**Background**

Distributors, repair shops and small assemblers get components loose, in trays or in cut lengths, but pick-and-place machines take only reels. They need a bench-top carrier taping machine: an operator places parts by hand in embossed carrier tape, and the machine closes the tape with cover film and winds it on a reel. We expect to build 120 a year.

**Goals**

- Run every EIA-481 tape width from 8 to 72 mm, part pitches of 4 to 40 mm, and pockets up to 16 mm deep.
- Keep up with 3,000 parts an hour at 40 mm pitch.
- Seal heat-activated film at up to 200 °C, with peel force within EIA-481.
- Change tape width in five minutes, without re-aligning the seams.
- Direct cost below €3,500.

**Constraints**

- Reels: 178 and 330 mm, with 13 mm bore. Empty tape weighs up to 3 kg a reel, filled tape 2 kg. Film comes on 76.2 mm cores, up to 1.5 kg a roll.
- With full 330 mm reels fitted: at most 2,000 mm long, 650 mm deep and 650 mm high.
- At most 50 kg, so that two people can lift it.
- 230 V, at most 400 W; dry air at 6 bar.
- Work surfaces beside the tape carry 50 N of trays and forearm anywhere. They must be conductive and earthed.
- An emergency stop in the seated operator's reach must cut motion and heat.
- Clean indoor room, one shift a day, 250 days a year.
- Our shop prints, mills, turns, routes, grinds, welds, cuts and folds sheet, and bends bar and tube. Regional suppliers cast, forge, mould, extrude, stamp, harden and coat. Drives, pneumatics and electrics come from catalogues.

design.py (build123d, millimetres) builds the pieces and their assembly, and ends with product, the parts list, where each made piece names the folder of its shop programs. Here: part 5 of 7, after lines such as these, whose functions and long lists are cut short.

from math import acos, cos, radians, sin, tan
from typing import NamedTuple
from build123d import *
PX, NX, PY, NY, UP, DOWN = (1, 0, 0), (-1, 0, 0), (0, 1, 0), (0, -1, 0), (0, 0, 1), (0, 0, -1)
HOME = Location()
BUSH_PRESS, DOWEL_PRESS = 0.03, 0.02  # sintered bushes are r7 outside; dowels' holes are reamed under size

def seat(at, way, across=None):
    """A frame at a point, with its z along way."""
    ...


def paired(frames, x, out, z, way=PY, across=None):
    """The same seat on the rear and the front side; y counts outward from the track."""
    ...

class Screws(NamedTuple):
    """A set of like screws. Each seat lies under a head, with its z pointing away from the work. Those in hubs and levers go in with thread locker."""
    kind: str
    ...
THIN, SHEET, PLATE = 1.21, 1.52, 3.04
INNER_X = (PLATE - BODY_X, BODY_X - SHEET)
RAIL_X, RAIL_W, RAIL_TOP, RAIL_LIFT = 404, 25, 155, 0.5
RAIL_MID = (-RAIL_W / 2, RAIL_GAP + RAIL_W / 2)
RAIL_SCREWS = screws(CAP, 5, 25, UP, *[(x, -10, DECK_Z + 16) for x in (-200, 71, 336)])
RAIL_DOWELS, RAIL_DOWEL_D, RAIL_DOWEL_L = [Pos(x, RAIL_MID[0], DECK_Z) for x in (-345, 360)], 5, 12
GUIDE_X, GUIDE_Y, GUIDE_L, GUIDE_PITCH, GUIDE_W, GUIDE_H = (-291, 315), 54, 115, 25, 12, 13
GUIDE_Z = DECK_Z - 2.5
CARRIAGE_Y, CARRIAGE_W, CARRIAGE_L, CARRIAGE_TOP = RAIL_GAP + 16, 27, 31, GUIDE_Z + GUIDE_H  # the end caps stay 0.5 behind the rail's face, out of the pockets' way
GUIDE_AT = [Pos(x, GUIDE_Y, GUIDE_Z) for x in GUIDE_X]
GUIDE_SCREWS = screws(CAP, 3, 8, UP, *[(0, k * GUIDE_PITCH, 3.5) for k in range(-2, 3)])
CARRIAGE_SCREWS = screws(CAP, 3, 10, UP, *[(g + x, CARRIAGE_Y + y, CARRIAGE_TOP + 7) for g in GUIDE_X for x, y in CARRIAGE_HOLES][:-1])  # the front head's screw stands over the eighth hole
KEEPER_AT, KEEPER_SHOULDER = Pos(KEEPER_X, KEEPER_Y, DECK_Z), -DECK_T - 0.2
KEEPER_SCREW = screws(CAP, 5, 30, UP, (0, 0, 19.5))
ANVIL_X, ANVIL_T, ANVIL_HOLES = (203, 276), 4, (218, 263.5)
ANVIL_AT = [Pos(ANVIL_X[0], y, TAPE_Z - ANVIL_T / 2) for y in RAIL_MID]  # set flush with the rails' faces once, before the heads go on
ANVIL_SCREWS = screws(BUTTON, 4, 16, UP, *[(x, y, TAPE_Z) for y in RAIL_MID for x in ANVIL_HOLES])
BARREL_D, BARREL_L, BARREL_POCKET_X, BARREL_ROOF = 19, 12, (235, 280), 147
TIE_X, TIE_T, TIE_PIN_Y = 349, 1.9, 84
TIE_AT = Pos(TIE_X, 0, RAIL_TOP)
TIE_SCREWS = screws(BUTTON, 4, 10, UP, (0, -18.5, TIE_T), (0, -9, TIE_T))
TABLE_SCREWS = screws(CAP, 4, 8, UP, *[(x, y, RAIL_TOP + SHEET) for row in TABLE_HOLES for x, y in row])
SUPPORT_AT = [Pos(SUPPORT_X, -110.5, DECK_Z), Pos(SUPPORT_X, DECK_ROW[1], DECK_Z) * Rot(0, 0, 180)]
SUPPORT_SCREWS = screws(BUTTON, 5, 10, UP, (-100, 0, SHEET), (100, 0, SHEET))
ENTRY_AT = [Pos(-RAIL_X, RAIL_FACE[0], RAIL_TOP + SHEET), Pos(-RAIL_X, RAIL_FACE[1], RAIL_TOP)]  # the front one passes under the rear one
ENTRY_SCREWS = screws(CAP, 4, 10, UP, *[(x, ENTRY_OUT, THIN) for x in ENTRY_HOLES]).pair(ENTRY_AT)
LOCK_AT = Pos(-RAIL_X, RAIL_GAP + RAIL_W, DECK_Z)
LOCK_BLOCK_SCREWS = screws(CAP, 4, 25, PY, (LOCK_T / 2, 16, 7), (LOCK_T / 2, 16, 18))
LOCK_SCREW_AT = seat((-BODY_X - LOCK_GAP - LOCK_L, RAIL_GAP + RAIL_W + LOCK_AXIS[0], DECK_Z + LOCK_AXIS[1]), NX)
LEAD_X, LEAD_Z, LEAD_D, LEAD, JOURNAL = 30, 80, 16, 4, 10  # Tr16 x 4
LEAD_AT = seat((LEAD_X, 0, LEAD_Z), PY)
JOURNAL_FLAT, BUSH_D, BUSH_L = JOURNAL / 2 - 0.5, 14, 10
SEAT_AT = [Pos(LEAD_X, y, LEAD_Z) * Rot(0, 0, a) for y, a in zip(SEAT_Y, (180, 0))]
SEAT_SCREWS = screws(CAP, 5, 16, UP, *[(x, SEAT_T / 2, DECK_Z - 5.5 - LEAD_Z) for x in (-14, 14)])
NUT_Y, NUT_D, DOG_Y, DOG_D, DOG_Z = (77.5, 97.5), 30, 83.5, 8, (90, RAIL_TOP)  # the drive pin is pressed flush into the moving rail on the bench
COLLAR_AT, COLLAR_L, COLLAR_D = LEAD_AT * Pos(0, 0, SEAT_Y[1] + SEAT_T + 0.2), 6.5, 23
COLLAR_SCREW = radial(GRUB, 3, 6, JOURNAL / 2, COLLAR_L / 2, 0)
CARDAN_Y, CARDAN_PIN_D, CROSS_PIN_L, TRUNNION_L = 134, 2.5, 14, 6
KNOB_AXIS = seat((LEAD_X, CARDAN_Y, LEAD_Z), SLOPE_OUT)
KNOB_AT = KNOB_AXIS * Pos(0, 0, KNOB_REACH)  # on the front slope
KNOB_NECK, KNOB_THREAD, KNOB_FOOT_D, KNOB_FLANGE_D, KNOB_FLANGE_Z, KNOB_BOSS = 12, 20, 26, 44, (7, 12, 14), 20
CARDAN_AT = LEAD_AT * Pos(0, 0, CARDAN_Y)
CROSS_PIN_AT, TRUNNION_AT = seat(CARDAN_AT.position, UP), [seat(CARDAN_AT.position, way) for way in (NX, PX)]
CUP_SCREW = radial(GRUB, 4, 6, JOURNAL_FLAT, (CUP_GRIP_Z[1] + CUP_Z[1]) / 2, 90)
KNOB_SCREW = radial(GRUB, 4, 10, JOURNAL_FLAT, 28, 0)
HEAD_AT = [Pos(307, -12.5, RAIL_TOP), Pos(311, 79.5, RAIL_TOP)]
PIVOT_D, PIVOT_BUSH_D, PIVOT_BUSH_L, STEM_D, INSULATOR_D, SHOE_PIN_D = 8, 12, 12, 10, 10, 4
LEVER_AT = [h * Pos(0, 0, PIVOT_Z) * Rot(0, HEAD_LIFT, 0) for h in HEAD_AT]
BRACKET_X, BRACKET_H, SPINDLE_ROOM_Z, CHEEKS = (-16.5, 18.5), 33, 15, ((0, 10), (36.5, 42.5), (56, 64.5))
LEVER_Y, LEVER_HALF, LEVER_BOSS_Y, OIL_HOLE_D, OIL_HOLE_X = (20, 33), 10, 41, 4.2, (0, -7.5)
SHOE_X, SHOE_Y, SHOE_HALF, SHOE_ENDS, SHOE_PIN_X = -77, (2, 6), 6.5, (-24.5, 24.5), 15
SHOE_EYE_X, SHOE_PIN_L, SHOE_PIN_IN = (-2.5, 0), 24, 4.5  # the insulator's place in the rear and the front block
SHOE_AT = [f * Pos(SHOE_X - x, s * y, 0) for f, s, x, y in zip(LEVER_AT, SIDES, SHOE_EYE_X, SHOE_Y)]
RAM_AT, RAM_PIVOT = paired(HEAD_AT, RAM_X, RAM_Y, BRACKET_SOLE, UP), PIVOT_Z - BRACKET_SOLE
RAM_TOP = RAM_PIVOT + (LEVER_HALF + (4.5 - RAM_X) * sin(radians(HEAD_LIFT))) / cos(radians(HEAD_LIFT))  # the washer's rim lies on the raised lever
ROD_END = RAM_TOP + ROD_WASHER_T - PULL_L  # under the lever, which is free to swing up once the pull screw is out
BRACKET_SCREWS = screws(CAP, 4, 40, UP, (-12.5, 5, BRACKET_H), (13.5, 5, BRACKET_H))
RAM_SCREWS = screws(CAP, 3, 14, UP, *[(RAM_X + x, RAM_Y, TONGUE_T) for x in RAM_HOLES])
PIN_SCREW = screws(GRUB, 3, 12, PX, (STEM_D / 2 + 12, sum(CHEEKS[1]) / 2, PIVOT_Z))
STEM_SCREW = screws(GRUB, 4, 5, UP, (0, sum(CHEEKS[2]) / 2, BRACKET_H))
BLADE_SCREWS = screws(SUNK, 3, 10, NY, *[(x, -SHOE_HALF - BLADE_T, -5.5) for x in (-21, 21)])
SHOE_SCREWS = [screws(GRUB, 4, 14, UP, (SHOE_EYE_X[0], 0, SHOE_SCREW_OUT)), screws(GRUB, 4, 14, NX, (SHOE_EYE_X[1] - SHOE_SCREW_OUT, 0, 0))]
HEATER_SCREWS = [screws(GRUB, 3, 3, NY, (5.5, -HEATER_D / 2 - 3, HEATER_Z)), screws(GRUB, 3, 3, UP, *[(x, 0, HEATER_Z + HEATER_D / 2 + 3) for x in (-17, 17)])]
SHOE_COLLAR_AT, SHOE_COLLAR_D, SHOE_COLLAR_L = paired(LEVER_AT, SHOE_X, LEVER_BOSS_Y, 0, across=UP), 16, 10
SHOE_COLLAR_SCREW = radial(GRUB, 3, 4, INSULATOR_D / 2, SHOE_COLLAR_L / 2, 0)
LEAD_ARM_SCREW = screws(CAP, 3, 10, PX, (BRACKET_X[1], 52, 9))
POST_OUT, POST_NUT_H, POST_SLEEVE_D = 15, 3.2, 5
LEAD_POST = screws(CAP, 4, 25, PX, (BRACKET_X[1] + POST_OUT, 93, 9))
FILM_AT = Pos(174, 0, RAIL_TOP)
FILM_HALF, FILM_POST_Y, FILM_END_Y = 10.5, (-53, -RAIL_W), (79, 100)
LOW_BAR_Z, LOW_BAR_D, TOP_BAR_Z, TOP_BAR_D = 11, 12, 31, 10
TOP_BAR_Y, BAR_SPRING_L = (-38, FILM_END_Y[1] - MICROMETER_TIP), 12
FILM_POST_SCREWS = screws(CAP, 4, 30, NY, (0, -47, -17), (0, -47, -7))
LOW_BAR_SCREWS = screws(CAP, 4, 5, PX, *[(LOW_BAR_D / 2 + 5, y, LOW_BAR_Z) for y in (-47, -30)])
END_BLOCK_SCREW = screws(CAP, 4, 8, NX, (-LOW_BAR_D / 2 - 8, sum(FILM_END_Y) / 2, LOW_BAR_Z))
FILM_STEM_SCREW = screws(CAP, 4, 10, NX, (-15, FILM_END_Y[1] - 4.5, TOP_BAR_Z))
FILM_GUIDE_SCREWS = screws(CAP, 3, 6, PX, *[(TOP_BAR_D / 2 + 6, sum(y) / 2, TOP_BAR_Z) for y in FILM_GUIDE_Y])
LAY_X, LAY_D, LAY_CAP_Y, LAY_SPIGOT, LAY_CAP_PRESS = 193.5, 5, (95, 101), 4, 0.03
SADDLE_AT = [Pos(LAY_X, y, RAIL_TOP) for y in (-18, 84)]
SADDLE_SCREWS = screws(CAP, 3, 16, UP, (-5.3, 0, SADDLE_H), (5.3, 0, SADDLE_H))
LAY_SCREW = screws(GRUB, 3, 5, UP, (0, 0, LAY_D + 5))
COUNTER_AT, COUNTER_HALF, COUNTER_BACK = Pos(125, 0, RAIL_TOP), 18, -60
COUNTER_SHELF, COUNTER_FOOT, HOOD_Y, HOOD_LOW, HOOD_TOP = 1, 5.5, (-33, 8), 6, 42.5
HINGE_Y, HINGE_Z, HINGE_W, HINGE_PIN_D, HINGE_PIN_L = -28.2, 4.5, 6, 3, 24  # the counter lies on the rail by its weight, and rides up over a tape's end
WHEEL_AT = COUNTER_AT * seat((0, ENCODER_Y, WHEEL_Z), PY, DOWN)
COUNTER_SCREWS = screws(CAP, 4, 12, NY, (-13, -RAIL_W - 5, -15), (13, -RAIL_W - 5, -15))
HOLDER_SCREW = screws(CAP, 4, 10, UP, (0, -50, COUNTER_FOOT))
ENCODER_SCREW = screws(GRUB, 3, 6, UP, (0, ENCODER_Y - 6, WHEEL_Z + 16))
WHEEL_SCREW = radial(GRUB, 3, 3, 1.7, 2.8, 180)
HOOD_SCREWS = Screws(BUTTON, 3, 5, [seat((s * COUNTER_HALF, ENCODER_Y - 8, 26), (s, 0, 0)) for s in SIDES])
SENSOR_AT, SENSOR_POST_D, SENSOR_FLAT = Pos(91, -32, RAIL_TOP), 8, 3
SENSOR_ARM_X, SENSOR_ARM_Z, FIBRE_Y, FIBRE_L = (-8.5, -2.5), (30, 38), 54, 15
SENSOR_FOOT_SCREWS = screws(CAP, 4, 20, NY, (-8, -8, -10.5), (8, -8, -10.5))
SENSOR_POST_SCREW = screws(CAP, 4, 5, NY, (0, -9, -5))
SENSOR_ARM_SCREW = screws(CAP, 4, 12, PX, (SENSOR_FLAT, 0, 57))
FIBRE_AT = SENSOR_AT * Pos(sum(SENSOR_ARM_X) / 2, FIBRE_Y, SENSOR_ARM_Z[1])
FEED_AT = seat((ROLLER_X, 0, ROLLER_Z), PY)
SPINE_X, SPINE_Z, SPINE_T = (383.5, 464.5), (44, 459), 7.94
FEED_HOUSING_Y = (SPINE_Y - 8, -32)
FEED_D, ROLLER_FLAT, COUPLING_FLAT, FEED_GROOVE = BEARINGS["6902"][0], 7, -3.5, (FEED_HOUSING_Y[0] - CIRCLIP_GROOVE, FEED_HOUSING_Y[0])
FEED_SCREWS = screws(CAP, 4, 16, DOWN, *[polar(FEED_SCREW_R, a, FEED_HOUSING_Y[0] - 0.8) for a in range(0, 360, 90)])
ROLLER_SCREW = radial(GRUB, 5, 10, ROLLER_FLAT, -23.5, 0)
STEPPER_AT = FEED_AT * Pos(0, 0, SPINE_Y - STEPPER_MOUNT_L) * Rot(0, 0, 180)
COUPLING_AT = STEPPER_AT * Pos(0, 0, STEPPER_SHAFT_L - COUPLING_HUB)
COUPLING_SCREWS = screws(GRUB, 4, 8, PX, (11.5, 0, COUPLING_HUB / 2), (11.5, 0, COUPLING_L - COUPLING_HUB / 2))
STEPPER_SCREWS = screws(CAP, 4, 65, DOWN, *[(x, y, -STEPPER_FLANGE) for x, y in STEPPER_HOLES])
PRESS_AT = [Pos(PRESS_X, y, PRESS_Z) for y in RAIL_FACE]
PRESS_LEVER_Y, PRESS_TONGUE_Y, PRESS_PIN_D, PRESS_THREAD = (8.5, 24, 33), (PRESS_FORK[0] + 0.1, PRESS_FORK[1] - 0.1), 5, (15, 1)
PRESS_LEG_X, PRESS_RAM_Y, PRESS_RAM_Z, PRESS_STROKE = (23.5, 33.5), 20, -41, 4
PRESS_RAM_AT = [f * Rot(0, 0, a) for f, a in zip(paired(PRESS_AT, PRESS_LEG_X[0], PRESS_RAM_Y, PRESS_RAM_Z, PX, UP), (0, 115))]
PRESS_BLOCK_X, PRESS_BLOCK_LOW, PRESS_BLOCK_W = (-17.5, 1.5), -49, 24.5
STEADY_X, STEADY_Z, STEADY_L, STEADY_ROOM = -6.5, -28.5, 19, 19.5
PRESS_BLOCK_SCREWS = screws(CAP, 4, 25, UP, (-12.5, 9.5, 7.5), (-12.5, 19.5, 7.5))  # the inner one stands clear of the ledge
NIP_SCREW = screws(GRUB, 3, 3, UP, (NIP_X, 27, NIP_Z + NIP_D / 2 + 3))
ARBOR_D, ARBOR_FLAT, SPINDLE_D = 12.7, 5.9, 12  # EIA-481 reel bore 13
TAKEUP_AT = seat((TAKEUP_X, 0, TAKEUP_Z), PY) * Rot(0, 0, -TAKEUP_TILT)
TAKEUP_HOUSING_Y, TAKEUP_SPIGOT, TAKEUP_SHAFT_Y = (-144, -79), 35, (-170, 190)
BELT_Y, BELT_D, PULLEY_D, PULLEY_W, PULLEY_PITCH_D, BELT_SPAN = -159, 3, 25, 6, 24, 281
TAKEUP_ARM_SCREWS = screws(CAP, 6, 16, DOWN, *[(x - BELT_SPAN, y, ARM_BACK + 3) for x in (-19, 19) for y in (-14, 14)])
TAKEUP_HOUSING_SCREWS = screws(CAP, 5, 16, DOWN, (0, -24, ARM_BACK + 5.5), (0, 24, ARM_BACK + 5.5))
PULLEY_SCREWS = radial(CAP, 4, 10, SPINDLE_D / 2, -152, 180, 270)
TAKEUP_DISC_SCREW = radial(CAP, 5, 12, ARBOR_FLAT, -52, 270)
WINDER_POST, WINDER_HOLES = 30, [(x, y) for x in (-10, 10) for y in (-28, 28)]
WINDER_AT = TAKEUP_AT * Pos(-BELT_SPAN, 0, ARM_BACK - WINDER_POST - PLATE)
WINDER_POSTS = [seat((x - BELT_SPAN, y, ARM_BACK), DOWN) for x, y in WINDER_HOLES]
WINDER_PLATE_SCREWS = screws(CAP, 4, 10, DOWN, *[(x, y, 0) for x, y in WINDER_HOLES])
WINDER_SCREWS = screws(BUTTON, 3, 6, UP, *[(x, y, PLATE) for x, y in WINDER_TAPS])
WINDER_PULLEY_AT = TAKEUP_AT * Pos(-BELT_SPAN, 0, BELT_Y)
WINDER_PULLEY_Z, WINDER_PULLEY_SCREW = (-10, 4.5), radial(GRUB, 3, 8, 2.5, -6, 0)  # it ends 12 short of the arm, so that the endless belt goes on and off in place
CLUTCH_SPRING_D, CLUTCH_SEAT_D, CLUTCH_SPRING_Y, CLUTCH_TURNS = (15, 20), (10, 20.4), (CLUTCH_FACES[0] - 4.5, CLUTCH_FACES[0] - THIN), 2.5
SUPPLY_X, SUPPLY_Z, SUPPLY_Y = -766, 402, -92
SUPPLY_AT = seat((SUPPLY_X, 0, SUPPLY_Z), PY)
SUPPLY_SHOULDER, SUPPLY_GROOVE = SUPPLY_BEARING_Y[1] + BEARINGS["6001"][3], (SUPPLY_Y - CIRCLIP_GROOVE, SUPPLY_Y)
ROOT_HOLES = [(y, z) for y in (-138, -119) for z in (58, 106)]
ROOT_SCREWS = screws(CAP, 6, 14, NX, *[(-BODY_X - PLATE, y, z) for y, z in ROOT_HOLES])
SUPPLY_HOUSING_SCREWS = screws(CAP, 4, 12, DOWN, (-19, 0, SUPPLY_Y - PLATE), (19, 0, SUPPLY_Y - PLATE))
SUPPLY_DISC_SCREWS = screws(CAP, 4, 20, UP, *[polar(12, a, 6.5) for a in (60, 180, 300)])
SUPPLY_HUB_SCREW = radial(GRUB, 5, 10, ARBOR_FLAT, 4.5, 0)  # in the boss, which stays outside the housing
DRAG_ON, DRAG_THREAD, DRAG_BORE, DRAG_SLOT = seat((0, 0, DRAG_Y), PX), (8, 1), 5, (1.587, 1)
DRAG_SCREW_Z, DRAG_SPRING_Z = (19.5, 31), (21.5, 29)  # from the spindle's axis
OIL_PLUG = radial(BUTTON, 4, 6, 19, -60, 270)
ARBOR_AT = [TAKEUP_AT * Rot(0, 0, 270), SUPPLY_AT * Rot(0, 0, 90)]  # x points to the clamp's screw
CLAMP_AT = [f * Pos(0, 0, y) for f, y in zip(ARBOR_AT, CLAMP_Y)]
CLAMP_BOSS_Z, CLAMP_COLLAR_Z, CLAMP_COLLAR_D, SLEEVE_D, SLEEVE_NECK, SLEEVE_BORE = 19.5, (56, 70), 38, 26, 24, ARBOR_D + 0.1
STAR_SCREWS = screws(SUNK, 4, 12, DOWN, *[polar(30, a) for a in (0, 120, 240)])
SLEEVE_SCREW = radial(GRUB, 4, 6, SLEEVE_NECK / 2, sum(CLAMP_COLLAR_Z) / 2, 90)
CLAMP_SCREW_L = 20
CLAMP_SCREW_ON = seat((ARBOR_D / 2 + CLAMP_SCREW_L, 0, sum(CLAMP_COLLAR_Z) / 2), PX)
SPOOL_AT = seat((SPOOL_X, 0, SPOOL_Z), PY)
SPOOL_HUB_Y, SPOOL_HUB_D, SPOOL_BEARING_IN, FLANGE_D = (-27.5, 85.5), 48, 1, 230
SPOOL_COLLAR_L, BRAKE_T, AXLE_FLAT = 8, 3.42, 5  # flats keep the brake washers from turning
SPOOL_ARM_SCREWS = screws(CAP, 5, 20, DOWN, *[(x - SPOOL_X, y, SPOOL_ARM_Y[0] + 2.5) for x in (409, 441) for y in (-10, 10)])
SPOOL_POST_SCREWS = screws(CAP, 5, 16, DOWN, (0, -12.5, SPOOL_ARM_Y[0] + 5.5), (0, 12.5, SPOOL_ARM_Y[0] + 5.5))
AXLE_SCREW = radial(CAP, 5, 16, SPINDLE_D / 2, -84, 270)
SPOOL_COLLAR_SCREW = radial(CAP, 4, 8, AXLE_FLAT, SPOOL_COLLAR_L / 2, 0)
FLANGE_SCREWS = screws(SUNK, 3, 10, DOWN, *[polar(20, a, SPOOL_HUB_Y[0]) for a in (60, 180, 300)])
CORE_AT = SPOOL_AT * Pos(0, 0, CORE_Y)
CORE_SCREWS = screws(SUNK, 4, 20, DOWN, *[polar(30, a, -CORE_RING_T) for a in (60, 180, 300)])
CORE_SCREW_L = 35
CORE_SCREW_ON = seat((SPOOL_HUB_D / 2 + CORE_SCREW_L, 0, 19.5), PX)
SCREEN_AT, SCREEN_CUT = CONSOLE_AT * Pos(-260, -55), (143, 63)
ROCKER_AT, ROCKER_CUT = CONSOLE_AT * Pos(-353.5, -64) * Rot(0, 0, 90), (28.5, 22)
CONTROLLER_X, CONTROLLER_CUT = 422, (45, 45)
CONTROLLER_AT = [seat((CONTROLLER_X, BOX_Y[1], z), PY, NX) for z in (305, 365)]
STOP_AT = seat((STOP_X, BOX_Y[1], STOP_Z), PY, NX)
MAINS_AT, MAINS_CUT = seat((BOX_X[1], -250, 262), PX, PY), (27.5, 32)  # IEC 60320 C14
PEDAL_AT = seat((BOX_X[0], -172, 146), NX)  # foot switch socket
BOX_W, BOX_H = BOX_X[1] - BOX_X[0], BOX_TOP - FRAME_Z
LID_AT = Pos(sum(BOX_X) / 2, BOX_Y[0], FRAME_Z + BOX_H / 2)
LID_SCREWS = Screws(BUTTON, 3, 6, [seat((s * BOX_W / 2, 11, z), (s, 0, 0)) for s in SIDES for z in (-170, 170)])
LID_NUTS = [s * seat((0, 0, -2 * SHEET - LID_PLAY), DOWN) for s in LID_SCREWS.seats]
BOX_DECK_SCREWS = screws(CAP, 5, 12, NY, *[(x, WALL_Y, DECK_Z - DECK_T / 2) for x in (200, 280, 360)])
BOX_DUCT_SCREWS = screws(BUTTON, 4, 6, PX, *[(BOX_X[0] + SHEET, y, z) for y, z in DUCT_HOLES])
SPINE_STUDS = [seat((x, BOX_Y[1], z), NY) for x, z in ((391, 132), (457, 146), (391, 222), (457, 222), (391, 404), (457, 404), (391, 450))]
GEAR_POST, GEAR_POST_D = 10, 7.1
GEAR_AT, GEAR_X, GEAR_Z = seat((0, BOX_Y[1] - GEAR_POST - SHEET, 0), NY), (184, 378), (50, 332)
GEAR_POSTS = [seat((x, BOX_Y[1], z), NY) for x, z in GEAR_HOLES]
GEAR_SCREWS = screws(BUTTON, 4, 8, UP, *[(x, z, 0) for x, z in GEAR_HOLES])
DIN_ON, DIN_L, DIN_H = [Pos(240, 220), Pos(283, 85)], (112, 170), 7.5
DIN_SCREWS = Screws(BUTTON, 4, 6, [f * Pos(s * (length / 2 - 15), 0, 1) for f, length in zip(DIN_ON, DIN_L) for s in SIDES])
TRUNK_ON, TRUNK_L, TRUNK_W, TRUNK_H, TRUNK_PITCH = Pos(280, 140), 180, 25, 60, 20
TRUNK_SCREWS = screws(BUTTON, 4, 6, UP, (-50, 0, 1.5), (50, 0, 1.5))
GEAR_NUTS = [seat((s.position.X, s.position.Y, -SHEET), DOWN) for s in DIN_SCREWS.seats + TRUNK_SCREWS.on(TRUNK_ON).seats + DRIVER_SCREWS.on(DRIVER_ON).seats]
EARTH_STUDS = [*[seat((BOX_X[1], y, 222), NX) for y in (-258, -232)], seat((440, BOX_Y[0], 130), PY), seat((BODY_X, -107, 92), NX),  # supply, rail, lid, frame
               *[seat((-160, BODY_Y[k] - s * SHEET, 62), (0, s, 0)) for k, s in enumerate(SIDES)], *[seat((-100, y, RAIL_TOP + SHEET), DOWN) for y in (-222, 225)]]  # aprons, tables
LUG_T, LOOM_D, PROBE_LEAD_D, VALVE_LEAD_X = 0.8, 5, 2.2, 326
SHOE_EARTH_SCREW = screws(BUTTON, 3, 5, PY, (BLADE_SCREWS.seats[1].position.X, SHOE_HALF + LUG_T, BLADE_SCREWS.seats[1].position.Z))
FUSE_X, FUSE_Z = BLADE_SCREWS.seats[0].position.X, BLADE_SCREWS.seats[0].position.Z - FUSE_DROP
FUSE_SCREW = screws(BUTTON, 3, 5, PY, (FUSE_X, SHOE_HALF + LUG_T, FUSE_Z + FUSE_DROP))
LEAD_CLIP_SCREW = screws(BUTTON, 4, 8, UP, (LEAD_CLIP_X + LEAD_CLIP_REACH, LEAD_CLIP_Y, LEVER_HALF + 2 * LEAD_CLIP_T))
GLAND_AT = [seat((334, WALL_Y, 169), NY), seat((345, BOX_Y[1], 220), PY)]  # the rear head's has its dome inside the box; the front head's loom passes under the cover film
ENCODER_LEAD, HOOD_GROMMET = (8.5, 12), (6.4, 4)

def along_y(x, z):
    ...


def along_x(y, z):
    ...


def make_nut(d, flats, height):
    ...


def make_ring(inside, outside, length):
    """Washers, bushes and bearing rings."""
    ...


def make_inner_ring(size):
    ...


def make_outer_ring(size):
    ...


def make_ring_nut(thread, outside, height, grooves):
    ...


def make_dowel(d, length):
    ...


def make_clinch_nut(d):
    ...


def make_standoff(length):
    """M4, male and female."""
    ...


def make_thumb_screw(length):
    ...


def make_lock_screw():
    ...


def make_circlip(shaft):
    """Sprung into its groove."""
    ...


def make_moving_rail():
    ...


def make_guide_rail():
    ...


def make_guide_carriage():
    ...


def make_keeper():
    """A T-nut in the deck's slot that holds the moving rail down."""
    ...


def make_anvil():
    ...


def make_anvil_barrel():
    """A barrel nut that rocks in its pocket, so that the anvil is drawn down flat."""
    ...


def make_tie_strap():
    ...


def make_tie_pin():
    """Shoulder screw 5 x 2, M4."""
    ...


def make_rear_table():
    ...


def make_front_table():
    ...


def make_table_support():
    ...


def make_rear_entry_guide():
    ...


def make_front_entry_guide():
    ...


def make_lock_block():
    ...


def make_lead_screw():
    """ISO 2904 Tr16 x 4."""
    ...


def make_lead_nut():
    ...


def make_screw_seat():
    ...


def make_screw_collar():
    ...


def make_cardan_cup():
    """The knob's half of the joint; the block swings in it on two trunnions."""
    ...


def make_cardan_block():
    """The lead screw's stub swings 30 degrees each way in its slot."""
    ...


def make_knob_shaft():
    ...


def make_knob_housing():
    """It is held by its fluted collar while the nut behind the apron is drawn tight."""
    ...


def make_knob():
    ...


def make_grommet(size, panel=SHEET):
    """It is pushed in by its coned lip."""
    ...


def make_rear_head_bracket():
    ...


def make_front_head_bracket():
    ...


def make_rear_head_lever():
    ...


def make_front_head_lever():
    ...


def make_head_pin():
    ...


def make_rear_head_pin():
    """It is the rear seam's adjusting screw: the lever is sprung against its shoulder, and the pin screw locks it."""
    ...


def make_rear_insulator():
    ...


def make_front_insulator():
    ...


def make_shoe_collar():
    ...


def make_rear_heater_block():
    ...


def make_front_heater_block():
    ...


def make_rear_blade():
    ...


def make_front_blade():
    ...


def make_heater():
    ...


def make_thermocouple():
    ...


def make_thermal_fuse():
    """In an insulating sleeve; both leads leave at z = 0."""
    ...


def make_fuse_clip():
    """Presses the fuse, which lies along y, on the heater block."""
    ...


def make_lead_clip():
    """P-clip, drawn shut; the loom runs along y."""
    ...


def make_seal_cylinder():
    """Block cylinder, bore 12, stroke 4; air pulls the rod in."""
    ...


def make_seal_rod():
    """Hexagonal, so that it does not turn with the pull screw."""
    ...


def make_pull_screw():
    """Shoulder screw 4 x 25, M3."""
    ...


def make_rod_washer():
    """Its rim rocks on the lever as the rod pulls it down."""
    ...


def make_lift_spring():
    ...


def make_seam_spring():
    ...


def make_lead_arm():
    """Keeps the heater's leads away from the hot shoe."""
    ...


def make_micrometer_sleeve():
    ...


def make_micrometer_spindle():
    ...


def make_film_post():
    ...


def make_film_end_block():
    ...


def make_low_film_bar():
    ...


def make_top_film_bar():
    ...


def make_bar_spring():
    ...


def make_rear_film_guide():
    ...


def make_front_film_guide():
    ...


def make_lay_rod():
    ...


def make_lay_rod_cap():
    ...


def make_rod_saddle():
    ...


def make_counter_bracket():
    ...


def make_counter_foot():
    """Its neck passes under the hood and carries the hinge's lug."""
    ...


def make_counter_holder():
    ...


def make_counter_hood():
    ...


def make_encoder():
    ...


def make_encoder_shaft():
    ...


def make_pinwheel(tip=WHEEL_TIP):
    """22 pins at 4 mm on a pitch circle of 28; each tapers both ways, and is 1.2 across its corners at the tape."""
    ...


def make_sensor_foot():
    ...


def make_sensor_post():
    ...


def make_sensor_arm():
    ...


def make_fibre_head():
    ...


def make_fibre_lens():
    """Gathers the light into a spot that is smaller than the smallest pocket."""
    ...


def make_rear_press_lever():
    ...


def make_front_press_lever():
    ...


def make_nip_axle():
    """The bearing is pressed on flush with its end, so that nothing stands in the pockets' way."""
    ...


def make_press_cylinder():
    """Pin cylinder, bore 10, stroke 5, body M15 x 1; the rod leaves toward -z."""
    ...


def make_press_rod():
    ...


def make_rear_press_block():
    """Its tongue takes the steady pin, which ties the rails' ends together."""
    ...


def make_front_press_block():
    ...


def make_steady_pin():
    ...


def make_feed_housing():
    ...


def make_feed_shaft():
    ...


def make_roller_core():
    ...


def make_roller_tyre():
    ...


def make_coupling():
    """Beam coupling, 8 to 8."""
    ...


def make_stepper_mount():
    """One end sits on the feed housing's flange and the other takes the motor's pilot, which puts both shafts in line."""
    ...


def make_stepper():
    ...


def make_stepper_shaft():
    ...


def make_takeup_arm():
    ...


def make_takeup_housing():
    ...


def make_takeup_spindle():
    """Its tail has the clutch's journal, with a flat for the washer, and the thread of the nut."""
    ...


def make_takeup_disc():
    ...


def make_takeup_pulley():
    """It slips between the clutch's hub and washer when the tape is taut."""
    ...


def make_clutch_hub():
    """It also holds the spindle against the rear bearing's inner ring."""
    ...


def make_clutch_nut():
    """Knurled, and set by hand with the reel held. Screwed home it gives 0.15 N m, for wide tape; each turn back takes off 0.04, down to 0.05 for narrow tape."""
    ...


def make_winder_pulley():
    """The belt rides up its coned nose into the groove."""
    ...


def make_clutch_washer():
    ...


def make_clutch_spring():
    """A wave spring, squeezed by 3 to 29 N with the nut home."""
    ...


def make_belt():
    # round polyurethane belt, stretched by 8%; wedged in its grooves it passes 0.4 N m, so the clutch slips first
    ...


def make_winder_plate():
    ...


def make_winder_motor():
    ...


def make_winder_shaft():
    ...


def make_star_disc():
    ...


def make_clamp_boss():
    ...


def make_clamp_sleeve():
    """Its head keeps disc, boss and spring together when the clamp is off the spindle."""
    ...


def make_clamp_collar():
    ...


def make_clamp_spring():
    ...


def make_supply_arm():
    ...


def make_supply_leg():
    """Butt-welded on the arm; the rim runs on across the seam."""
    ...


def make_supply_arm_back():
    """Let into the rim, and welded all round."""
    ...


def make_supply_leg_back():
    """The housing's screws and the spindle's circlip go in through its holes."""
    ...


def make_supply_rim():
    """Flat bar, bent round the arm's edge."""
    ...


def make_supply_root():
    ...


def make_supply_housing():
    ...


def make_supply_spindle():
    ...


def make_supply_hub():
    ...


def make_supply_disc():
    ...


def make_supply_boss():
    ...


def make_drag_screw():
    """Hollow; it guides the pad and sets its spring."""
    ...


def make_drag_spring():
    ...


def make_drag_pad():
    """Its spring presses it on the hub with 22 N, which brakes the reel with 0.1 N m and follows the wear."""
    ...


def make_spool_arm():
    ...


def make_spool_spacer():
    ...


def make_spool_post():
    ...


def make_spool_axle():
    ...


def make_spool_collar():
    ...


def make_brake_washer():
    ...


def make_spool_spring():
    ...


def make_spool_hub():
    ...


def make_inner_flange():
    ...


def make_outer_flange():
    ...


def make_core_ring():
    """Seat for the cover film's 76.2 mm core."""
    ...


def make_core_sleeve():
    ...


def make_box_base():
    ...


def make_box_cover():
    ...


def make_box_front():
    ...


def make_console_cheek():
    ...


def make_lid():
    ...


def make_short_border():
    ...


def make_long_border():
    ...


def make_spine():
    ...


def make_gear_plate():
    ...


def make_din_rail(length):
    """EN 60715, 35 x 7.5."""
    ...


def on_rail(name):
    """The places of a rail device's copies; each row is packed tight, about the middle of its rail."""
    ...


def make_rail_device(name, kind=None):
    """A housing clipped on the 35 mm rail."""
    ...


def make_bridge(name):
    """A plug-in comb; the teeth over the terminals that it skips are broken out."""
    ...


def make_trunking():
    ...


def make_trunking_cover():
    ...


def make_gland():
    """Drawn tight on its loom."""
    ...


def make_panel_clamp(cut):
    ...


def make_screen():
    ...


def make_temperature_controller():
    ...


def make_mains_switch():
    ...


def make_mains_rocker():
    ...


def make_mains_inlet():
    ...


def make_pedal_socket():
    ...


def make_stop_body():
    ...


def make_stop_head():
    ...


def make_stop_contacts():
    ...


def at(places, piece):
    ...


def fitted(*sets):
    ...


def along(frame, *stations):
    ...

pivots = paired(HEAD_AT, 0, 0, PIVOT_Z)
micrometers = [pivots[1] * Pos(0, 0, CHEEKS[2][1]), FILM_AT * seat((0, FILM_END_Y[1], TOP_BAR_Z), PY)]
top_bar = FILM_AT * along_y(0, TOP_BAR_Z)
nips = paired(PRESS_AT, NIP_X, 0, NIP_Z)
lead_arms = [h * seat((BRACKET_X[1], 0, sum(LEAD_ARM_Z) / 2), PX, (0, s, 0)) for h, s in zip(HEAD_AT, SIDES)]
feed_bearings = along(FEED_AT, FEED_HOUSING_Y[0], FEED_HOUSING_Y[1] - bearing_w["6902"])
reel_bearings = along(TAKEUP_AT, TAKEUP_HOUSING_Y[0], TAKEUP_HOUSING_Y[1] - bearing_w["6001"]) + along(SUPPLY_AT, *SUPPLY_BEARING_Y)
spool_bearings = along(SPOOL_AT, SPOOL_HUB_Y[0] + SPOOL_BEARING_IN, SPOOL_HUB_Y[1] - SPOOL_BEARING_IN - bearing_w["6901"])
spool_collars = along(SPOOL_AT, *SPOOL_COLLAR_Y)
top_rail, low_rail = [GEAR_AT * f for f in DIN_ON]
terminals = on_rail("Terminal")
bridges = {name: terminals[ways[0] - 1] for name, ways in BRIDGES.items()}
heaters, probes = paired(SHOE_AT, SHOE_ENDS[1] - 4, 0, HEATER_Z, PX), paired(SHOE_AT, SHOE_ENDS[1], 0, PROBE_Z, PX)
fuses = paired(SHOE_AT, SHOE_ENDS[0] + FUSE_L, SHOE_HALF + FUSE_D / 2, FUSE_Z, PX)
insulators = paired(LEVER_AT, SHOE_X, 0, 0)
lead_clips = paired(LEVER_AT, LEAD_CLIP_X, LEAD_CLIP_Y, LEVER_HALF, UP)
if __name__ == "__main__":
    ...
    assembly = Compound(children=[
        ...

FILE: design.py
        *at([f * Pos(0, 0, -RAIL_DOWEL_L / 2) for f in RAIL_DOWELS], make_dowel(RAIL_DOWEL_D, RAIL_DOWEL_L)),  # Rail dowel
        *fitted(RAIL_SCREWS),  # Rail screw
        HOME * make_moving_rail(),  # Moving rail
        *at(GUIDE_AT, make_guide_rail()),  # Guide rail
        *at([Pos(x, CARRIAGE_Y, GUIDE_Z) for x in GUIDE_X], make_guide_carriage()),  # Guide carriage
        *fitted(GUIDE_SCREWS.on(*GUIDE_AT)),  # Guide screw
        *fitted(CARRIAGE_SCREWS),  # Carriage screw
        KEEPER_AT * make_keeper(),  # Keeper
        *fitted(KEEPER_SCREW.on(KEEPER_AT)),  # Keeper screw
        *at(ANVIL_AT, make_anvil()),  # Anvil
        *at([seat((ANVIL_HOLES[1], y, BARREL_ROOF - BARREL_D / 2), PY, UP) for y in RAIL_MID], make_anvil_barrel()),  # Anvil barrel
        *fitted(ANVIL_SCREWS),  # Anvil screw
        TIE_AT * make_tie_strap(),  # Tie strap
        *fitted(TIE_SCREWS.on(TIE_AT)),  # Tie screw
        TIE_AT * Pos(0, TIE_PIN_Y) * make_tie_pin(),  # Tie pin
        Pos(0, 0, RAIL_TOP) * make_rear_table(),  # Rear table
        Pos(0, 0, RAIL_TOP) * make_front_table(),  # Front table
        *fitted(TABLE_SCREWS),  # Table screw
        *at(SUPPORT_AT, make_table_support()),  # Table support
        *fitted(SUPPORT_SCREWS.on(*SUPPORT_AT)),  # Support screw
        ENTRY_AT[0] * make_rear_entry_guide(),  # Rear entry guide
        ENTRY_AT[1] * make_front_entry_guide(),  # Front entry guide
        *fitted(ENTRY_SCREWS),  # Entry screw
        LOCK_AT * make_lock_block(),  # Lock block
        *fitted(LOCK_BLOCK_SCREWS.on(LOCK_AT)),  # Lock block screw
        LOCK_SCREW_AT * make_lock_screw(),  # Lock screw

        *at(SEAT_AT, make_screw_seat()),  # Screw seat
        *at([f * along_y(0, 0) for f in SEAT_AT] + along(KNOB_AT, -KNOB_NECK, KNOB_BOSS - BUSH_L), make_ring(JOURNAL, BUSH_D + BUSH_PRESS, BUSH_L)),  # Screw bush
        *fitted(SEAT_SCREWS.on(*SEAT_AT)),  # Seat screw
        LEAD_AT * make_lead_screw(),  # Lead screw
        LEAD_AT * make_lead_nut(),  # Lead nut
        Pos(LEAD_X, DOG_Y, DOG_Z[0]) * make_dowel(DOG_D, DOG_Z[1] - DOG_Z[0]),  # Drive pin
        COLLAR_AT * make_screw_collar(),  # Screw collar
        *fitted(COLLAR_SCREW.on(COLLAR_AT)),  # Collar screw
        CARDAN_AT * make_cardan_block(),  # Cardan block
        CROSS_PIN_AT * Pos(0, 0, -CROSS_PIN_L / 2) * make_dowel(CARDAN_PIN_D, CROSS_PIN_L),  # Cross pin
        KNOB_AXIS * make_cardan_cup(),  # Cardan cup
        *at([f * Pos(0, 0, COLLAR_D / 2 - TRUNNION_L) for f in TRUNNION_AT], make_dowel(CARDAN_PIN_D, TRUNNION_L)),  # Trunnion pin
        *fitted(CUP_SCREW.on(KNOB_AXIS)),  # Cup screw
        KNOB_AT * make_knob_housing(),  # Knob housing
        KNOB_AT * Pos(0, 0, -SHEET - 6) * make_ring_nut(KNOB_THREAD, 32, 6, 4),  # Housing nut
        KNOB_AT * make_knob_shaft(),  # Knob shaft
        KNOB_AT * make_knob(),  # Knob
        *fitted(KNOB_SCREW.on(KNOB_AT)),  # Knob screw

        HEAD_AT[0] * make_rear_head_bracket(),  # Rear head bracket
        HEAD_AT[1] * make_front_head_bracket(),  # Front head bracket
        *fitted(BRACKET_SCREWS.pair(HEAD_AT)),  # Bracket screw
        pivots[0] * make_rear_head_pin(),  # Rear head pin
        pivots[1] * make_head_pin(),  # Head pin
        *fitted(PIN_SCREW.pair(HEAD_AT).side(0)),  # Pin screw
        *at([f * Pos(0, 0, CHEEKS[0][1]) for f in pivots], make_seam_spring()),  # Seam spring
        LEVER_AT[0] * make_rear_head_lever(),  # Rear head lever
        LEVER_AT[1] * make_front_head_lever(),  # Front head lever
        *at([f * Pos(0, 0, LEVER_Y[1] - PIVOT_BUSH_L) for f in pivots], make_ring(PIVOT_D, PIVOT_BUSH_D + BUSH_PRESS, PIVOT_BUSH_L)),  # Lever bush
        insulators[0] * Rot(0, 0, 90) * make_rear_insulator(),  # Rear insulator
        insulators[1] * make_front_insulator(),  # Front insulator
        *at([f * Pos(0, 0, y + SHOE_HALF - SHOE_PIN_IN) for f, y in zip(paired(LEVER_AT, SHOE_X + SHOE_PIN_X, 0, 0), SHOE_Y)], make_dowel(SHOE_PIN_D, SHOE_PIN_L)),  # Shoe pin
        *at(SHOE_COLLAR_AT, make_shoe_collar()),  # Shoe collar
        *fitted(SHOE_COLLAR_SCREW.on(*SHOE_COLLAR_AT)),  # Shoe collar screw
        SHOE_AT[0] * make_rear_heater_block(),  # Rear heater block
        SHOE_AT[1] * make_front_heater_block(),  # Front heater block
        *fitted(*map(Screws.on, SHOE_SCREWS, SHOE_AT)),  # Shoe screw
        *at(heaters, make_heater()),  # Heater
        *fitted(*map(Screws.on, HEATER_SCREWS, SHOE_AT)),  # Heater screw
        *at(probes, make_thermocouple()),  # Thermocouple
        *at(fuses, make_thermal_fuse()),  # Thermal fuse
        *at(paired(SHOE_AT, FUSE_X, SHOE_HALF, FUSE_Z, across=UP), make_fuse_clip()),  # Fuse clip
        *fitted(FUSE_SCREW.pair(SHOE_AT)),  # Fuse screw
        *at(lead_clips, make_lead_clip()),  # Lead clip
        *fitted(LEAD_CLIP_SCREW.pair(LEVER_AT)),  # Lead clip screw
        SHOE_AT[0] * make_rear_blade(),  # Rear blade
        SHOE_AT[1] * make_front_blade(),  # Front blade
        *fitted(BLADE_SCREWS.pair(SHOE_AT)),  # Blade screw
        *at(RAM_AT, make_seal_cylinder()),  # Seal cylinder
        *at(RAM_AT, make_seal_rod()),  # Seal rod
        *fitted(RAM_SCREWS.pair(HEAD_AT)),  # Cylinder screw
        *at(RAM_AT, make_lift_spring()),  # Lift spring
        *at([f * Pos(0, 0, RAM_TOP) for f in RAM_AT], make_rod_washer()),  # Rod washer
        *at([f * Pos(0, 0, ROD_END) for f in RAM_AT], make_pull_screw()),  # Pull screw
        *at(lead_arms, make_lead_arm()),  # Lead arm
        *fitted(LEAD_ARM_SCREW.pair(HEAD_AT)),  # Lead arm screw
        *fitted(LEAD_POST.pair(HEAD_AT)),  # Lead post
        *at([f * Pos(0, 0, -POST_OUT) for f in LEAD_POST.pair(HEAD_AT).seats], make_nut(4, 7, POST_NUT_H)),  # Lead post nut
        *at([f * Rot(180, 0, 0) for f in LEAD_POST.pair(HEAD_AT).seats], make_ring(4, POST_SLEEVE_D, POST_OUT - POST_NUT_H)),  # Post sleeve
        *at(micrometers, make_micrometer_sleeve()),  # Micrometer sleeve
        *at(micrometers, make_micrometer_spindle()),  # Micrometer spindle
        *fitted(STEM_SCREW.on(HEAD_AT[1])),  # Stem screw

        FILM_AT * make_film_post(),  # Film post
        *fitted(FILM_POST_SCREWS.on(FILM_AT)),  # Film post screw
        FILM_AT * seat((0, FILM_POST_Y[0], LOW_BAR_Z), PY) * make_low_film_bar(),  # Low film bar
        top_bar * Pos(0, 0, TOP_BAR_Y[0]) * make_top_film_bar(),  # Top film bar
        top_bar * Pos(0, 0, TOP_BAR_Y[0] - BAR_SPRING_L) * make_bar_spring(),  # Bar spring
        FILM_AT * make_rear_film_guide(),  # Rear film guide
        FILM_AT * make_front_film_guide(),  # Front film guide
        *fitted(FILM_GUIDE_SCREWS.on(FILM_AT)),  # Film guide screw
        FILM_AT * make_film_end_block(),  # Film end block
        *fitted(LOW_BAR_SCREWS.on(FILM_AT)),  # Low bar screw
        *fitted(END_BLOCK_SCREW.on(FILM_AT)),  # End block screw
        *fitted(FILM_STEM_SCREW.on(FILM_AT)),  # Film stem screw
        along_y(LAY_X, RAIL_TOP + LAY_D / 2) * make_lay_rod(),  # Lay rod
        along_y(LAY_X, RAIL_TOP + LAY_D / 2) * make_lay_rod_cap(),  # Lay rod cap
        *at(SADDLE_AT, make_rod_saddle()),  # Rod saddle
        *fitted(SADDLE_SCREWS.on(*SADDLE_AT)),  # Saddle screw
        *fitted(LAY_SCREW.on(SADDLE_AT[0])),  # Lay screw
        COUNTER_AT * make_counter_bracket(),  # Counter bracket
        *fitted(COUNTER_SCREWS.on(COUNTER_AT)),  # Counter screw
        COUNTER_AT * make_counter_foot(),  # Counter foot
        COUNTER_AT * along_x(HINGE_Y, HINGE_Z) * Pos(0, 0, -HINGE_PIN_L / 2) * make_dowel(HINGE_PIN_D, HINGE_PIN_L),  # Counter pin
        COUNTER_AT * make_counter_holder(),  # Counter holder
        *fitted(HOLDER_SCREW.on(COUNTER_AT)),  # Holder screw
        WHEEL_AT * make_encoder(),  # Encoder
        WHEEL_AT * make_encoder_shaft(),  # Encoder shaft
        *fitted(ENCODER_SCREW.on(COUNTER_AT)),  # Encoder screw
        WHEEL_AT * make_pinwheel(),  # Pinwheel
        *fitted(WHEEL_SCREW.on(WHEEL_AT)),  # Pinwheel screw
        COUNTER_AT * make_counter_hood(),  # Counter hood
        *fitted(HOOD_SCREWS.on(COUNTER_AT)),  # Hood screw
        COUNTER_AT * seat((ENCODER_LEAD[0], HOOD_Y[0], ENCODER_LEAD[1]), NY) * make_grommet(HOOD_GROMMET, THIN),  # Hood grommet
        SENSOR_AT * make_sensor_foot(),  # Sensor foot
        *fitted(SENSOR_FOOT_SCREWS.on(SENSOR_AT)),  # Sensor foot screw
        SENSOR_AT * make_sensor_post(),  # Sensor post
        *fitted(SENSOR_POST_SCREW.on(SENSOR_AT)),  # Sensor post screw
        SENSOR_AT * make_sensor_arm(),  # Sensor arm
        *fitted(SENSOR_ARM_SCREW.on(SENSOR_AT)),  # Sensor arm screw
        FIBRE_AT * make_fibre_head(),  # Fibre head
        FIBRE_AT * Pos(0, 0, SENSOR_ARM_Z[0] - SENSOR_ARM_Z[1] - 2.4) * make_nut(3, 5.5, 2.4),  # Fibre nut
        FIBRE_AT * Pos(0, 0, -FIBRE_L) * make_fibre_lens(),  # Fibre lens

        PRESS_AT[0] * make_rear_press_block(),  # Rear press block
        PRESS_AT[1] * make_front_press_block(),  # Front press block

        *fitted(PRESS_BLOCK_SCREWS.pair(PRESS_AT)),  # Press block screw
        PRESS_AT[1] * seat((STEADY_X, PRESS_BLOCK_W, STEADY_Z), PY) * make_steady_pin(),  # Steady pin
        PRESS_AT[0] * make_rear_press_lever(),  # Rear press lever
        PRESS_AT[1] * make_front_press_lever(),  # Front press lever
        *at(paired(PRESS_AT, 0, 4, 0), make_dowel(PRESS_PIN_D, 20)),  # Press pin
        *at(nips, make_nip_axle()),  # Nip axle
        *fitted(NIP_SCREW.pair(PRESS_AT)),  # Nip screw
        *at(nips, make_inner_ring("625")),  # Nip inner ring
        *at(nips, make_outer_ring("625")),  # Nip outer ring
        *at(PRESS_RAM_AT, make_press_cylinder()),  # Press cylinder
        *at(PRESS_RAM_AT, make_press_rod()),  # Press rod
        *at([f * Pos(0, 0, PRESS_LEG_X[1] - PRESS_LEG_X[0]) for f in PRESS_RAM_AT], make_nut(15, 19, 5)),  # Press nut
        FEED_AT * make_feed_housing(),  # Feed housing
        *at([f * Rot(180, 0, 0) for f in FEED_SCREWS.on(FEED_AT).seats], make_ring(4.3, 9, 0.8)),  # Feed washer
        *fitted(FEED_SCREWS.on(FEED_AT)),  # Feed housing screw
        *at(feed_bearings, make_inner_ring("6902")),  # Feed inner ring
        *at(feed_bearings, make_outer_ring("6902")),  # Feed outer ring
        FEED_AT * make_feed_shaft(),  # Feed shaft
        FEED_AT * Pos(0, 0, FEED_HOUSING_Y[0] - 1) * make_circlip(FEED_D),  # Feed circlip
        FEED_AT * make_roller_core(),  # Roller core
        FEED_AT * make_roller_tyre(),  # Roller tyre
        *fitted(ROLLER_SCREW.on(FEED_AT)),  # Roller screw
        COUPLING_AT * make_coupling(),  # Coupling
        *fitted(COUPLING_SCREWS.on(COUPLING_AT)),  # Coupling screw
        STEPPER_AT * make_stepper_mount(),  # Stepper mount
        STEPPER_AT * make_stepper(),  # Stepper motor
        STEPPER_AT * make_stepper_shaft(),  # Stepper shaft
        *fitted(STEPPER_SCREWS.on(STEPPER_AT)),  # Stepper screw

        TAKEUP_AT * make_takeup_arm(),  # Takeup arm
        *fitted(TAKEUP_ARM_SCREWS.on(TAKEUP_AT)),  # Takeup arm screw
        TAKEUP_AT * make_takeup_housing(),  # Takeup housing
        *fitted(TAKEUP_HOUSING_SCREWS.on(TAKEUP_AT)),  # Takeup housing screw
        *at(reel_bearings, make_inner_ring("6001")),  # Reel inner ring
        *at(reel_bearings, make_outer_ring("6001")),  # Reel outer ring
        *at(along(TAKEUP_AT, TAKEUP_HOUSING_Y[1]) + along(SUPPLY_AT, SUPPLY_SHOULDER, SUPPLY_Y - 1), make_circlip(SPINDLE_D)),  # Reel circlip
        ARBOR_AT[0] * make_takeup_spindle(),  # Takeup spindle
        TAKEUP_AT * make_takeup_disc(),  # Takeup disc
        *fitted(TAKEUP_DISC_SCREW.on(TAKEUP_AT)),  # Takeup disc screw
        TAKEUP_AT * make_clutch_hub(),  # Clutch hub
        *fitted(PULLEY_SCREWS.on(TAKEUP_AT)),  # Pulley screw
        TAKEUP_AT * make_takeup_pulley(),  # Takeup pulley
        ARBOR_AT[0] * Pos(0, 0, CLUTCH_SPRING_Y[1]) * make_clutch_washer(),  # Clutch washer
        TAKEUP_AT * Pos(0, 0, CLUTCH_SPRING_Y[0]) * make_clutch_spring(),  # Clutch spring
        TAKEUP_AT * make_clutch_nut(),  # Clutch nut
        TAKEUP_AT * Pos(0, 0, BELT_Y) * make_belt(),  # Belt
        *at([TAKEUP_AT * f for f in WINDER_POSTS], make_standoff(WINDER_POST)),  # Winder post
        WINDER_AT * make_winder_plate(),  # Winder plate
        *fitted(WINDER_PLATE_SCREWS.on(WINDER_AT)),  # Winder plate screw
        WINDER_AT * make_winder_motor(),  # Winder motor
        WINDER_AT * make_winder_shaft(),  # Winder shaft
        *fitted(WINDER_SCREWS.on(WINDER_AT)),  # Winder screw
        WINDER_PULLEY_AT * make_winder_pulley(),  # Winder pulley
        *fitted(WINDER_PULLEY_SCREW.on(WINDER_PULLEY_AT)),  # Winder pulley screw
        *at(CLAMP_AT, make_star_disc()),  # Star disc
        *fitted(STAR_SCREWS.on(*CLAMP_AT)),  # Star screw
        *at(CLAMP_AT, make_clamp_boss()),  # Clamp boss
        *at(CLAMP_AT, make_clamp_sleeve()),  # Clamp sleeve
        *at([f * Pos(0, 0, CLAMP_BOSS_Z) for f in CLAMP_AT], make_clamp_spring()),  # Clamp spring
        *at(CLAMP_AT, make_clamp_collar()),  # Clamp collar
        *fitted(SLEEVE_SCREW.on(*CLAMP_AT)),  # Sleeve screw
        *at([f * CLAMP_SCREW_ON for f in CLAMP_AT], make_thumb_screw(CLAMP_SCREW_L)),  # Clamp screw

        HOME * make_supply_arm(),  # Supply arm
        HOME * make_supply_leg(),  # Supply leg
        HOME * make_supply_rim(),  # Supply rim
        HOME * make_supply_arm_back(),  # Supply arm back
        HOME * make_supply_leg_back(),  # Supply leg back
        HOME * make_supply_root(),  # Supply root
        *fitted(ROOT_SCREWS),  # Root screw
        *at([seat((INNER_X[0], y, z), PX) for y, z in ROOT_HOLES], make_nut(6, 10, 5.2)),  # Root nut
        SUPPLY_AT * make_supply_housing(),  # Supply housing
        *fitted(SUPPLY_HOUSING_SCREWS.on(SUPPLY_AT)),  # Supply housing screw
        *fitted(OIL_PLUG.on(SUPPLY_AT)),  # Oil plug
        SUPPLY_AT * make_supply_spindle(),  # Supply spindle
        SUPPLY_AT * make_supply_hub(),  # Supply hub
        *fitted(SUPPLY_HUB_SCREW.on(SUPPLY_AT)),  # Supply hub screw
        SUPPLY_AT * make_supply_disc(),  # Supply disc
        SUPPLY_AT * make_supply_boss(),  # Supply boss
        *fitted(SUPPLY_DISC_SCREWS.on(SUPPLY_AT)),  # Supply disc screw
        SUPPLY_AT * DRAG_ON * make_drag_pad(),  # Drag pad
        SUPPLY_AT * DRAG_ON * Pos(0, 0, DRAG_SPRING_Z[0]) * make_drag_spring(),  # Drag spring
        SUPPLY_AT * DRAG_ON * make_drag_screw(),  # Drag screw

        SPOOL_AT * make_spool_arm(),  # Spool arm
        SPOOL_AT * make_spool_spacer(),  # Spool spacer
        *fitted(SPOOL_ARM_SCREWS.on(SPOOL_AT)),  # Spool arm screw
        SPOOL_AT * make_spool_post(),  # Spool post
        *fitted(SPOOL_POST_SCREWS.on(SPOOL_AT)),  # Spool post screw
        SPOOL_AT * make_spool_axle(),  # Spool axle
        *fitted(AXLE_SCREW.on(SPOOL_AT)),  # Axle screw
        *at(spool_collars, make_spool_collar()),  # Spool collar
        *fitted(SPOOL_COLLAR_SCREW.on(*spool_collars)),  # Spool collar screw
        *at(along(SPOOL_AT, SPOOL_HUB_Y[0] - BRAKE_T, SPOOL_HUB_Y[1]), make_brake_washer()),  # Brake washer
        SPOOL_AT * Pos(0, 0, SPOOL_HUB_Y[1] + BRAKE_T) * make_spool_spring(),  # Spool spring
        SPOOL_AT * make_spool_hub(),  # Spool hub
        *at(spool_bearings, make_inner_ring("6901")),  # Spool inner ring
        *at(spool_bearings, make_outer_ring("6901")),  # Spool outer ring
        SPOOL_AT * make_inner_flange(),  # Inner flange
        *fitted(FLANGE_SCREWS.on(SPOOL_AT)),  # Flange screw
        CORE_AT * make_outer_flange(),  # Outer flange
        CORE_AT * make_core_ring(),  # Core ring
        CORE_AT * make_core_sleeve(),  # Core sleeve
        *fitted(CORE_SCREWS.on(CORE_AT)),  # Core screw
        CORE_AT * CORE_SCREW_ON * make_thumb_screw(CORE_SCREW_L),  # Flange thumb screw

        HOME * make_box_base(),  # Box base
        HOME * make_box_cover(),  # Box cover
        HOME * make_box_front(),  # Box front
        HOME * make_console_cheek(),  # Console cheek
        *fitted(BOX_DECK_SCREWS),  # Box deck screw
        *fitted(BOX_DUCT_SCREWS),  # Box duct screw
        HOME * make_spine(),  # Spine
        *at(SPINE_STUDS, make_dowel(5, 16)),  # Spine stud
        *at([f * Pos(0, 0, SHEET + SPINE_T) for f in SPINE_STUDS], make_nut(5, 8, 4.7)),  # Spine nut
        LID_AT * make_lid(),  # Lid
        *at([LID_AT * Rot(0, a, 0) * Pos(0, 0, BOX_H / 2) for a in (0, 180)], make_short_border()),  # Short border
        LID_AT * Rot(0, 90, 0) * Pos(0, 0, BOX_W / 2) * make_long_border(),  # Long border
        *at([LID_AT * f for f in LID_NUTS], make_clinch_nut(3)),  # Lid nut
        *fitted(LID_SCREWS.on(LID_AT)),  # Lid screw
        SCREEN_AT * make_screen(),  # Touch screen
        SCREEN_AT * make_panel_clamp(SCREEN_CUT),  # Screen clamp
        *at(CONTROLLER_AT, make_temperature_controller()),  # Temperature controller
        *at(CONTROLLER_AT, make_panel_clamp(CONTROLLER_CUT)),  # Controller clamp
        ROCKER_AT * make_mains_switch(),  # Mains switch
        ROCKER_AT * Rot(0, -8, 0) * make_mains_rocker(),  # Mains rocker
        MAINS_AT * make_mains_inlet(),  # Mains inlet
        PEDAL_AT * make_pedal_socket(),  # Pedal socket
        PEDAL_AT * Pos(0, 0, -SHEET - 2) * make_nut(12, 14, 2),  # Socket nut
        STOP_AT * make_stop_body(),  # Stop button body
        STOP_AT * make_stop_head(),  # Stop button head
        STOP_AT * Pos(0, 0, -SHEET - 6) * make_ring_nut(22, 29, 6, 6),  # Stop button ring
        STOP_AT * make_stop_contacts(),  # Stop button contacts
        *at(GEAR_POSTS, make_ring(4, GEAR_POST_D, GEAR_POST)),  # Gear post
        GEAR_AT * make_gear_plate(),  # Gear plate
        *fitted(GEAR_SCREWS.on(GEAR_AT)),  # Gear plate screw
        *at([GEAR_AT * f for f in GEAR_NUTS], make_clinch_nut(4)),  # Gear plate nut
        top_rail * make_din_rail(DIN_L[0]),  # Top device rail
        low_rail * make_din_rail(DIN_L[1]),  # Low device rail
        *fitted(DIN_SCREWS.on(GEAR_AT)),  # Device rail screw
        *at(on_rail("Rail stop"), make_rail_device("Rail stop")),  # Rail stop
        *at(on_rail("Breaker"), make_rail_device("Breaker")),  # Breaker
        *at(on_rail("Power supply"), make_rail_device("Power supply")),  # Power supply
        *at(on_rail("Controller"), make_rail_device("Controller")),  # Controller
        *at(on_rail("Fibre amplifier"), make_rail_device("Fibre amplifier")),  # Fibre amplifier
        *at(on_rail("Winder relay"), make_rail_device("Winder relay", "relay")),  # Winder relay
        *at(on_rail("Heater relay"), make_rail_device("Heater relay", "relay")),  # Heater relay
        *at(terminals, make_rail_device("Terminal")),  # Terminal
        *at(on_rail("Earth terminal"), make_rail_device("Earth terminal", "Terminal")),  # Earth terminal
        bridges["Sensor bridge"] * make_bridge("Sensor bridge"),  # Sensor bridge
        bridges["Return bridge"] * make_bridge("Return bridge"),  # Return bridge
        bridges["Line bridge"] * make_bridge("Line bridge"),  # Line bridge
        bridges["Neutral bridge"] * make_bridge("Neutral bridge"),  # Neutral bridge
        GEAR_AT * TRUNK_ON * make_trunking(),  # Trunking
        GEAR_AT * TRUNK_ON * make_trunking_cover(),  # Trunking cover
        *fitted(TRUNK_SCREWS.on(GEAR_AT * TRUNK_ON)),  # Trunking screw
        *at(EARTH_STUDS, make_dowel(4, 12)),  # Earth stud
        *at([f * Pos(0, 0, SHEET + LUG_T) for f in EARTH_STUDS], make_nut(4, 7, 5)),  # Earth nut
        *fitted(SHOE_EARTH_SCREW.pair(SHOE_AT)),  # Shoe earth screw
        *at(GLAND_AT, make_gland()),  # Gland
        *at([f * Pos(0, 0, -SHEET - 5) for f in GLAND_AT], make_nut(12, 17, 5)),  # Gland nut
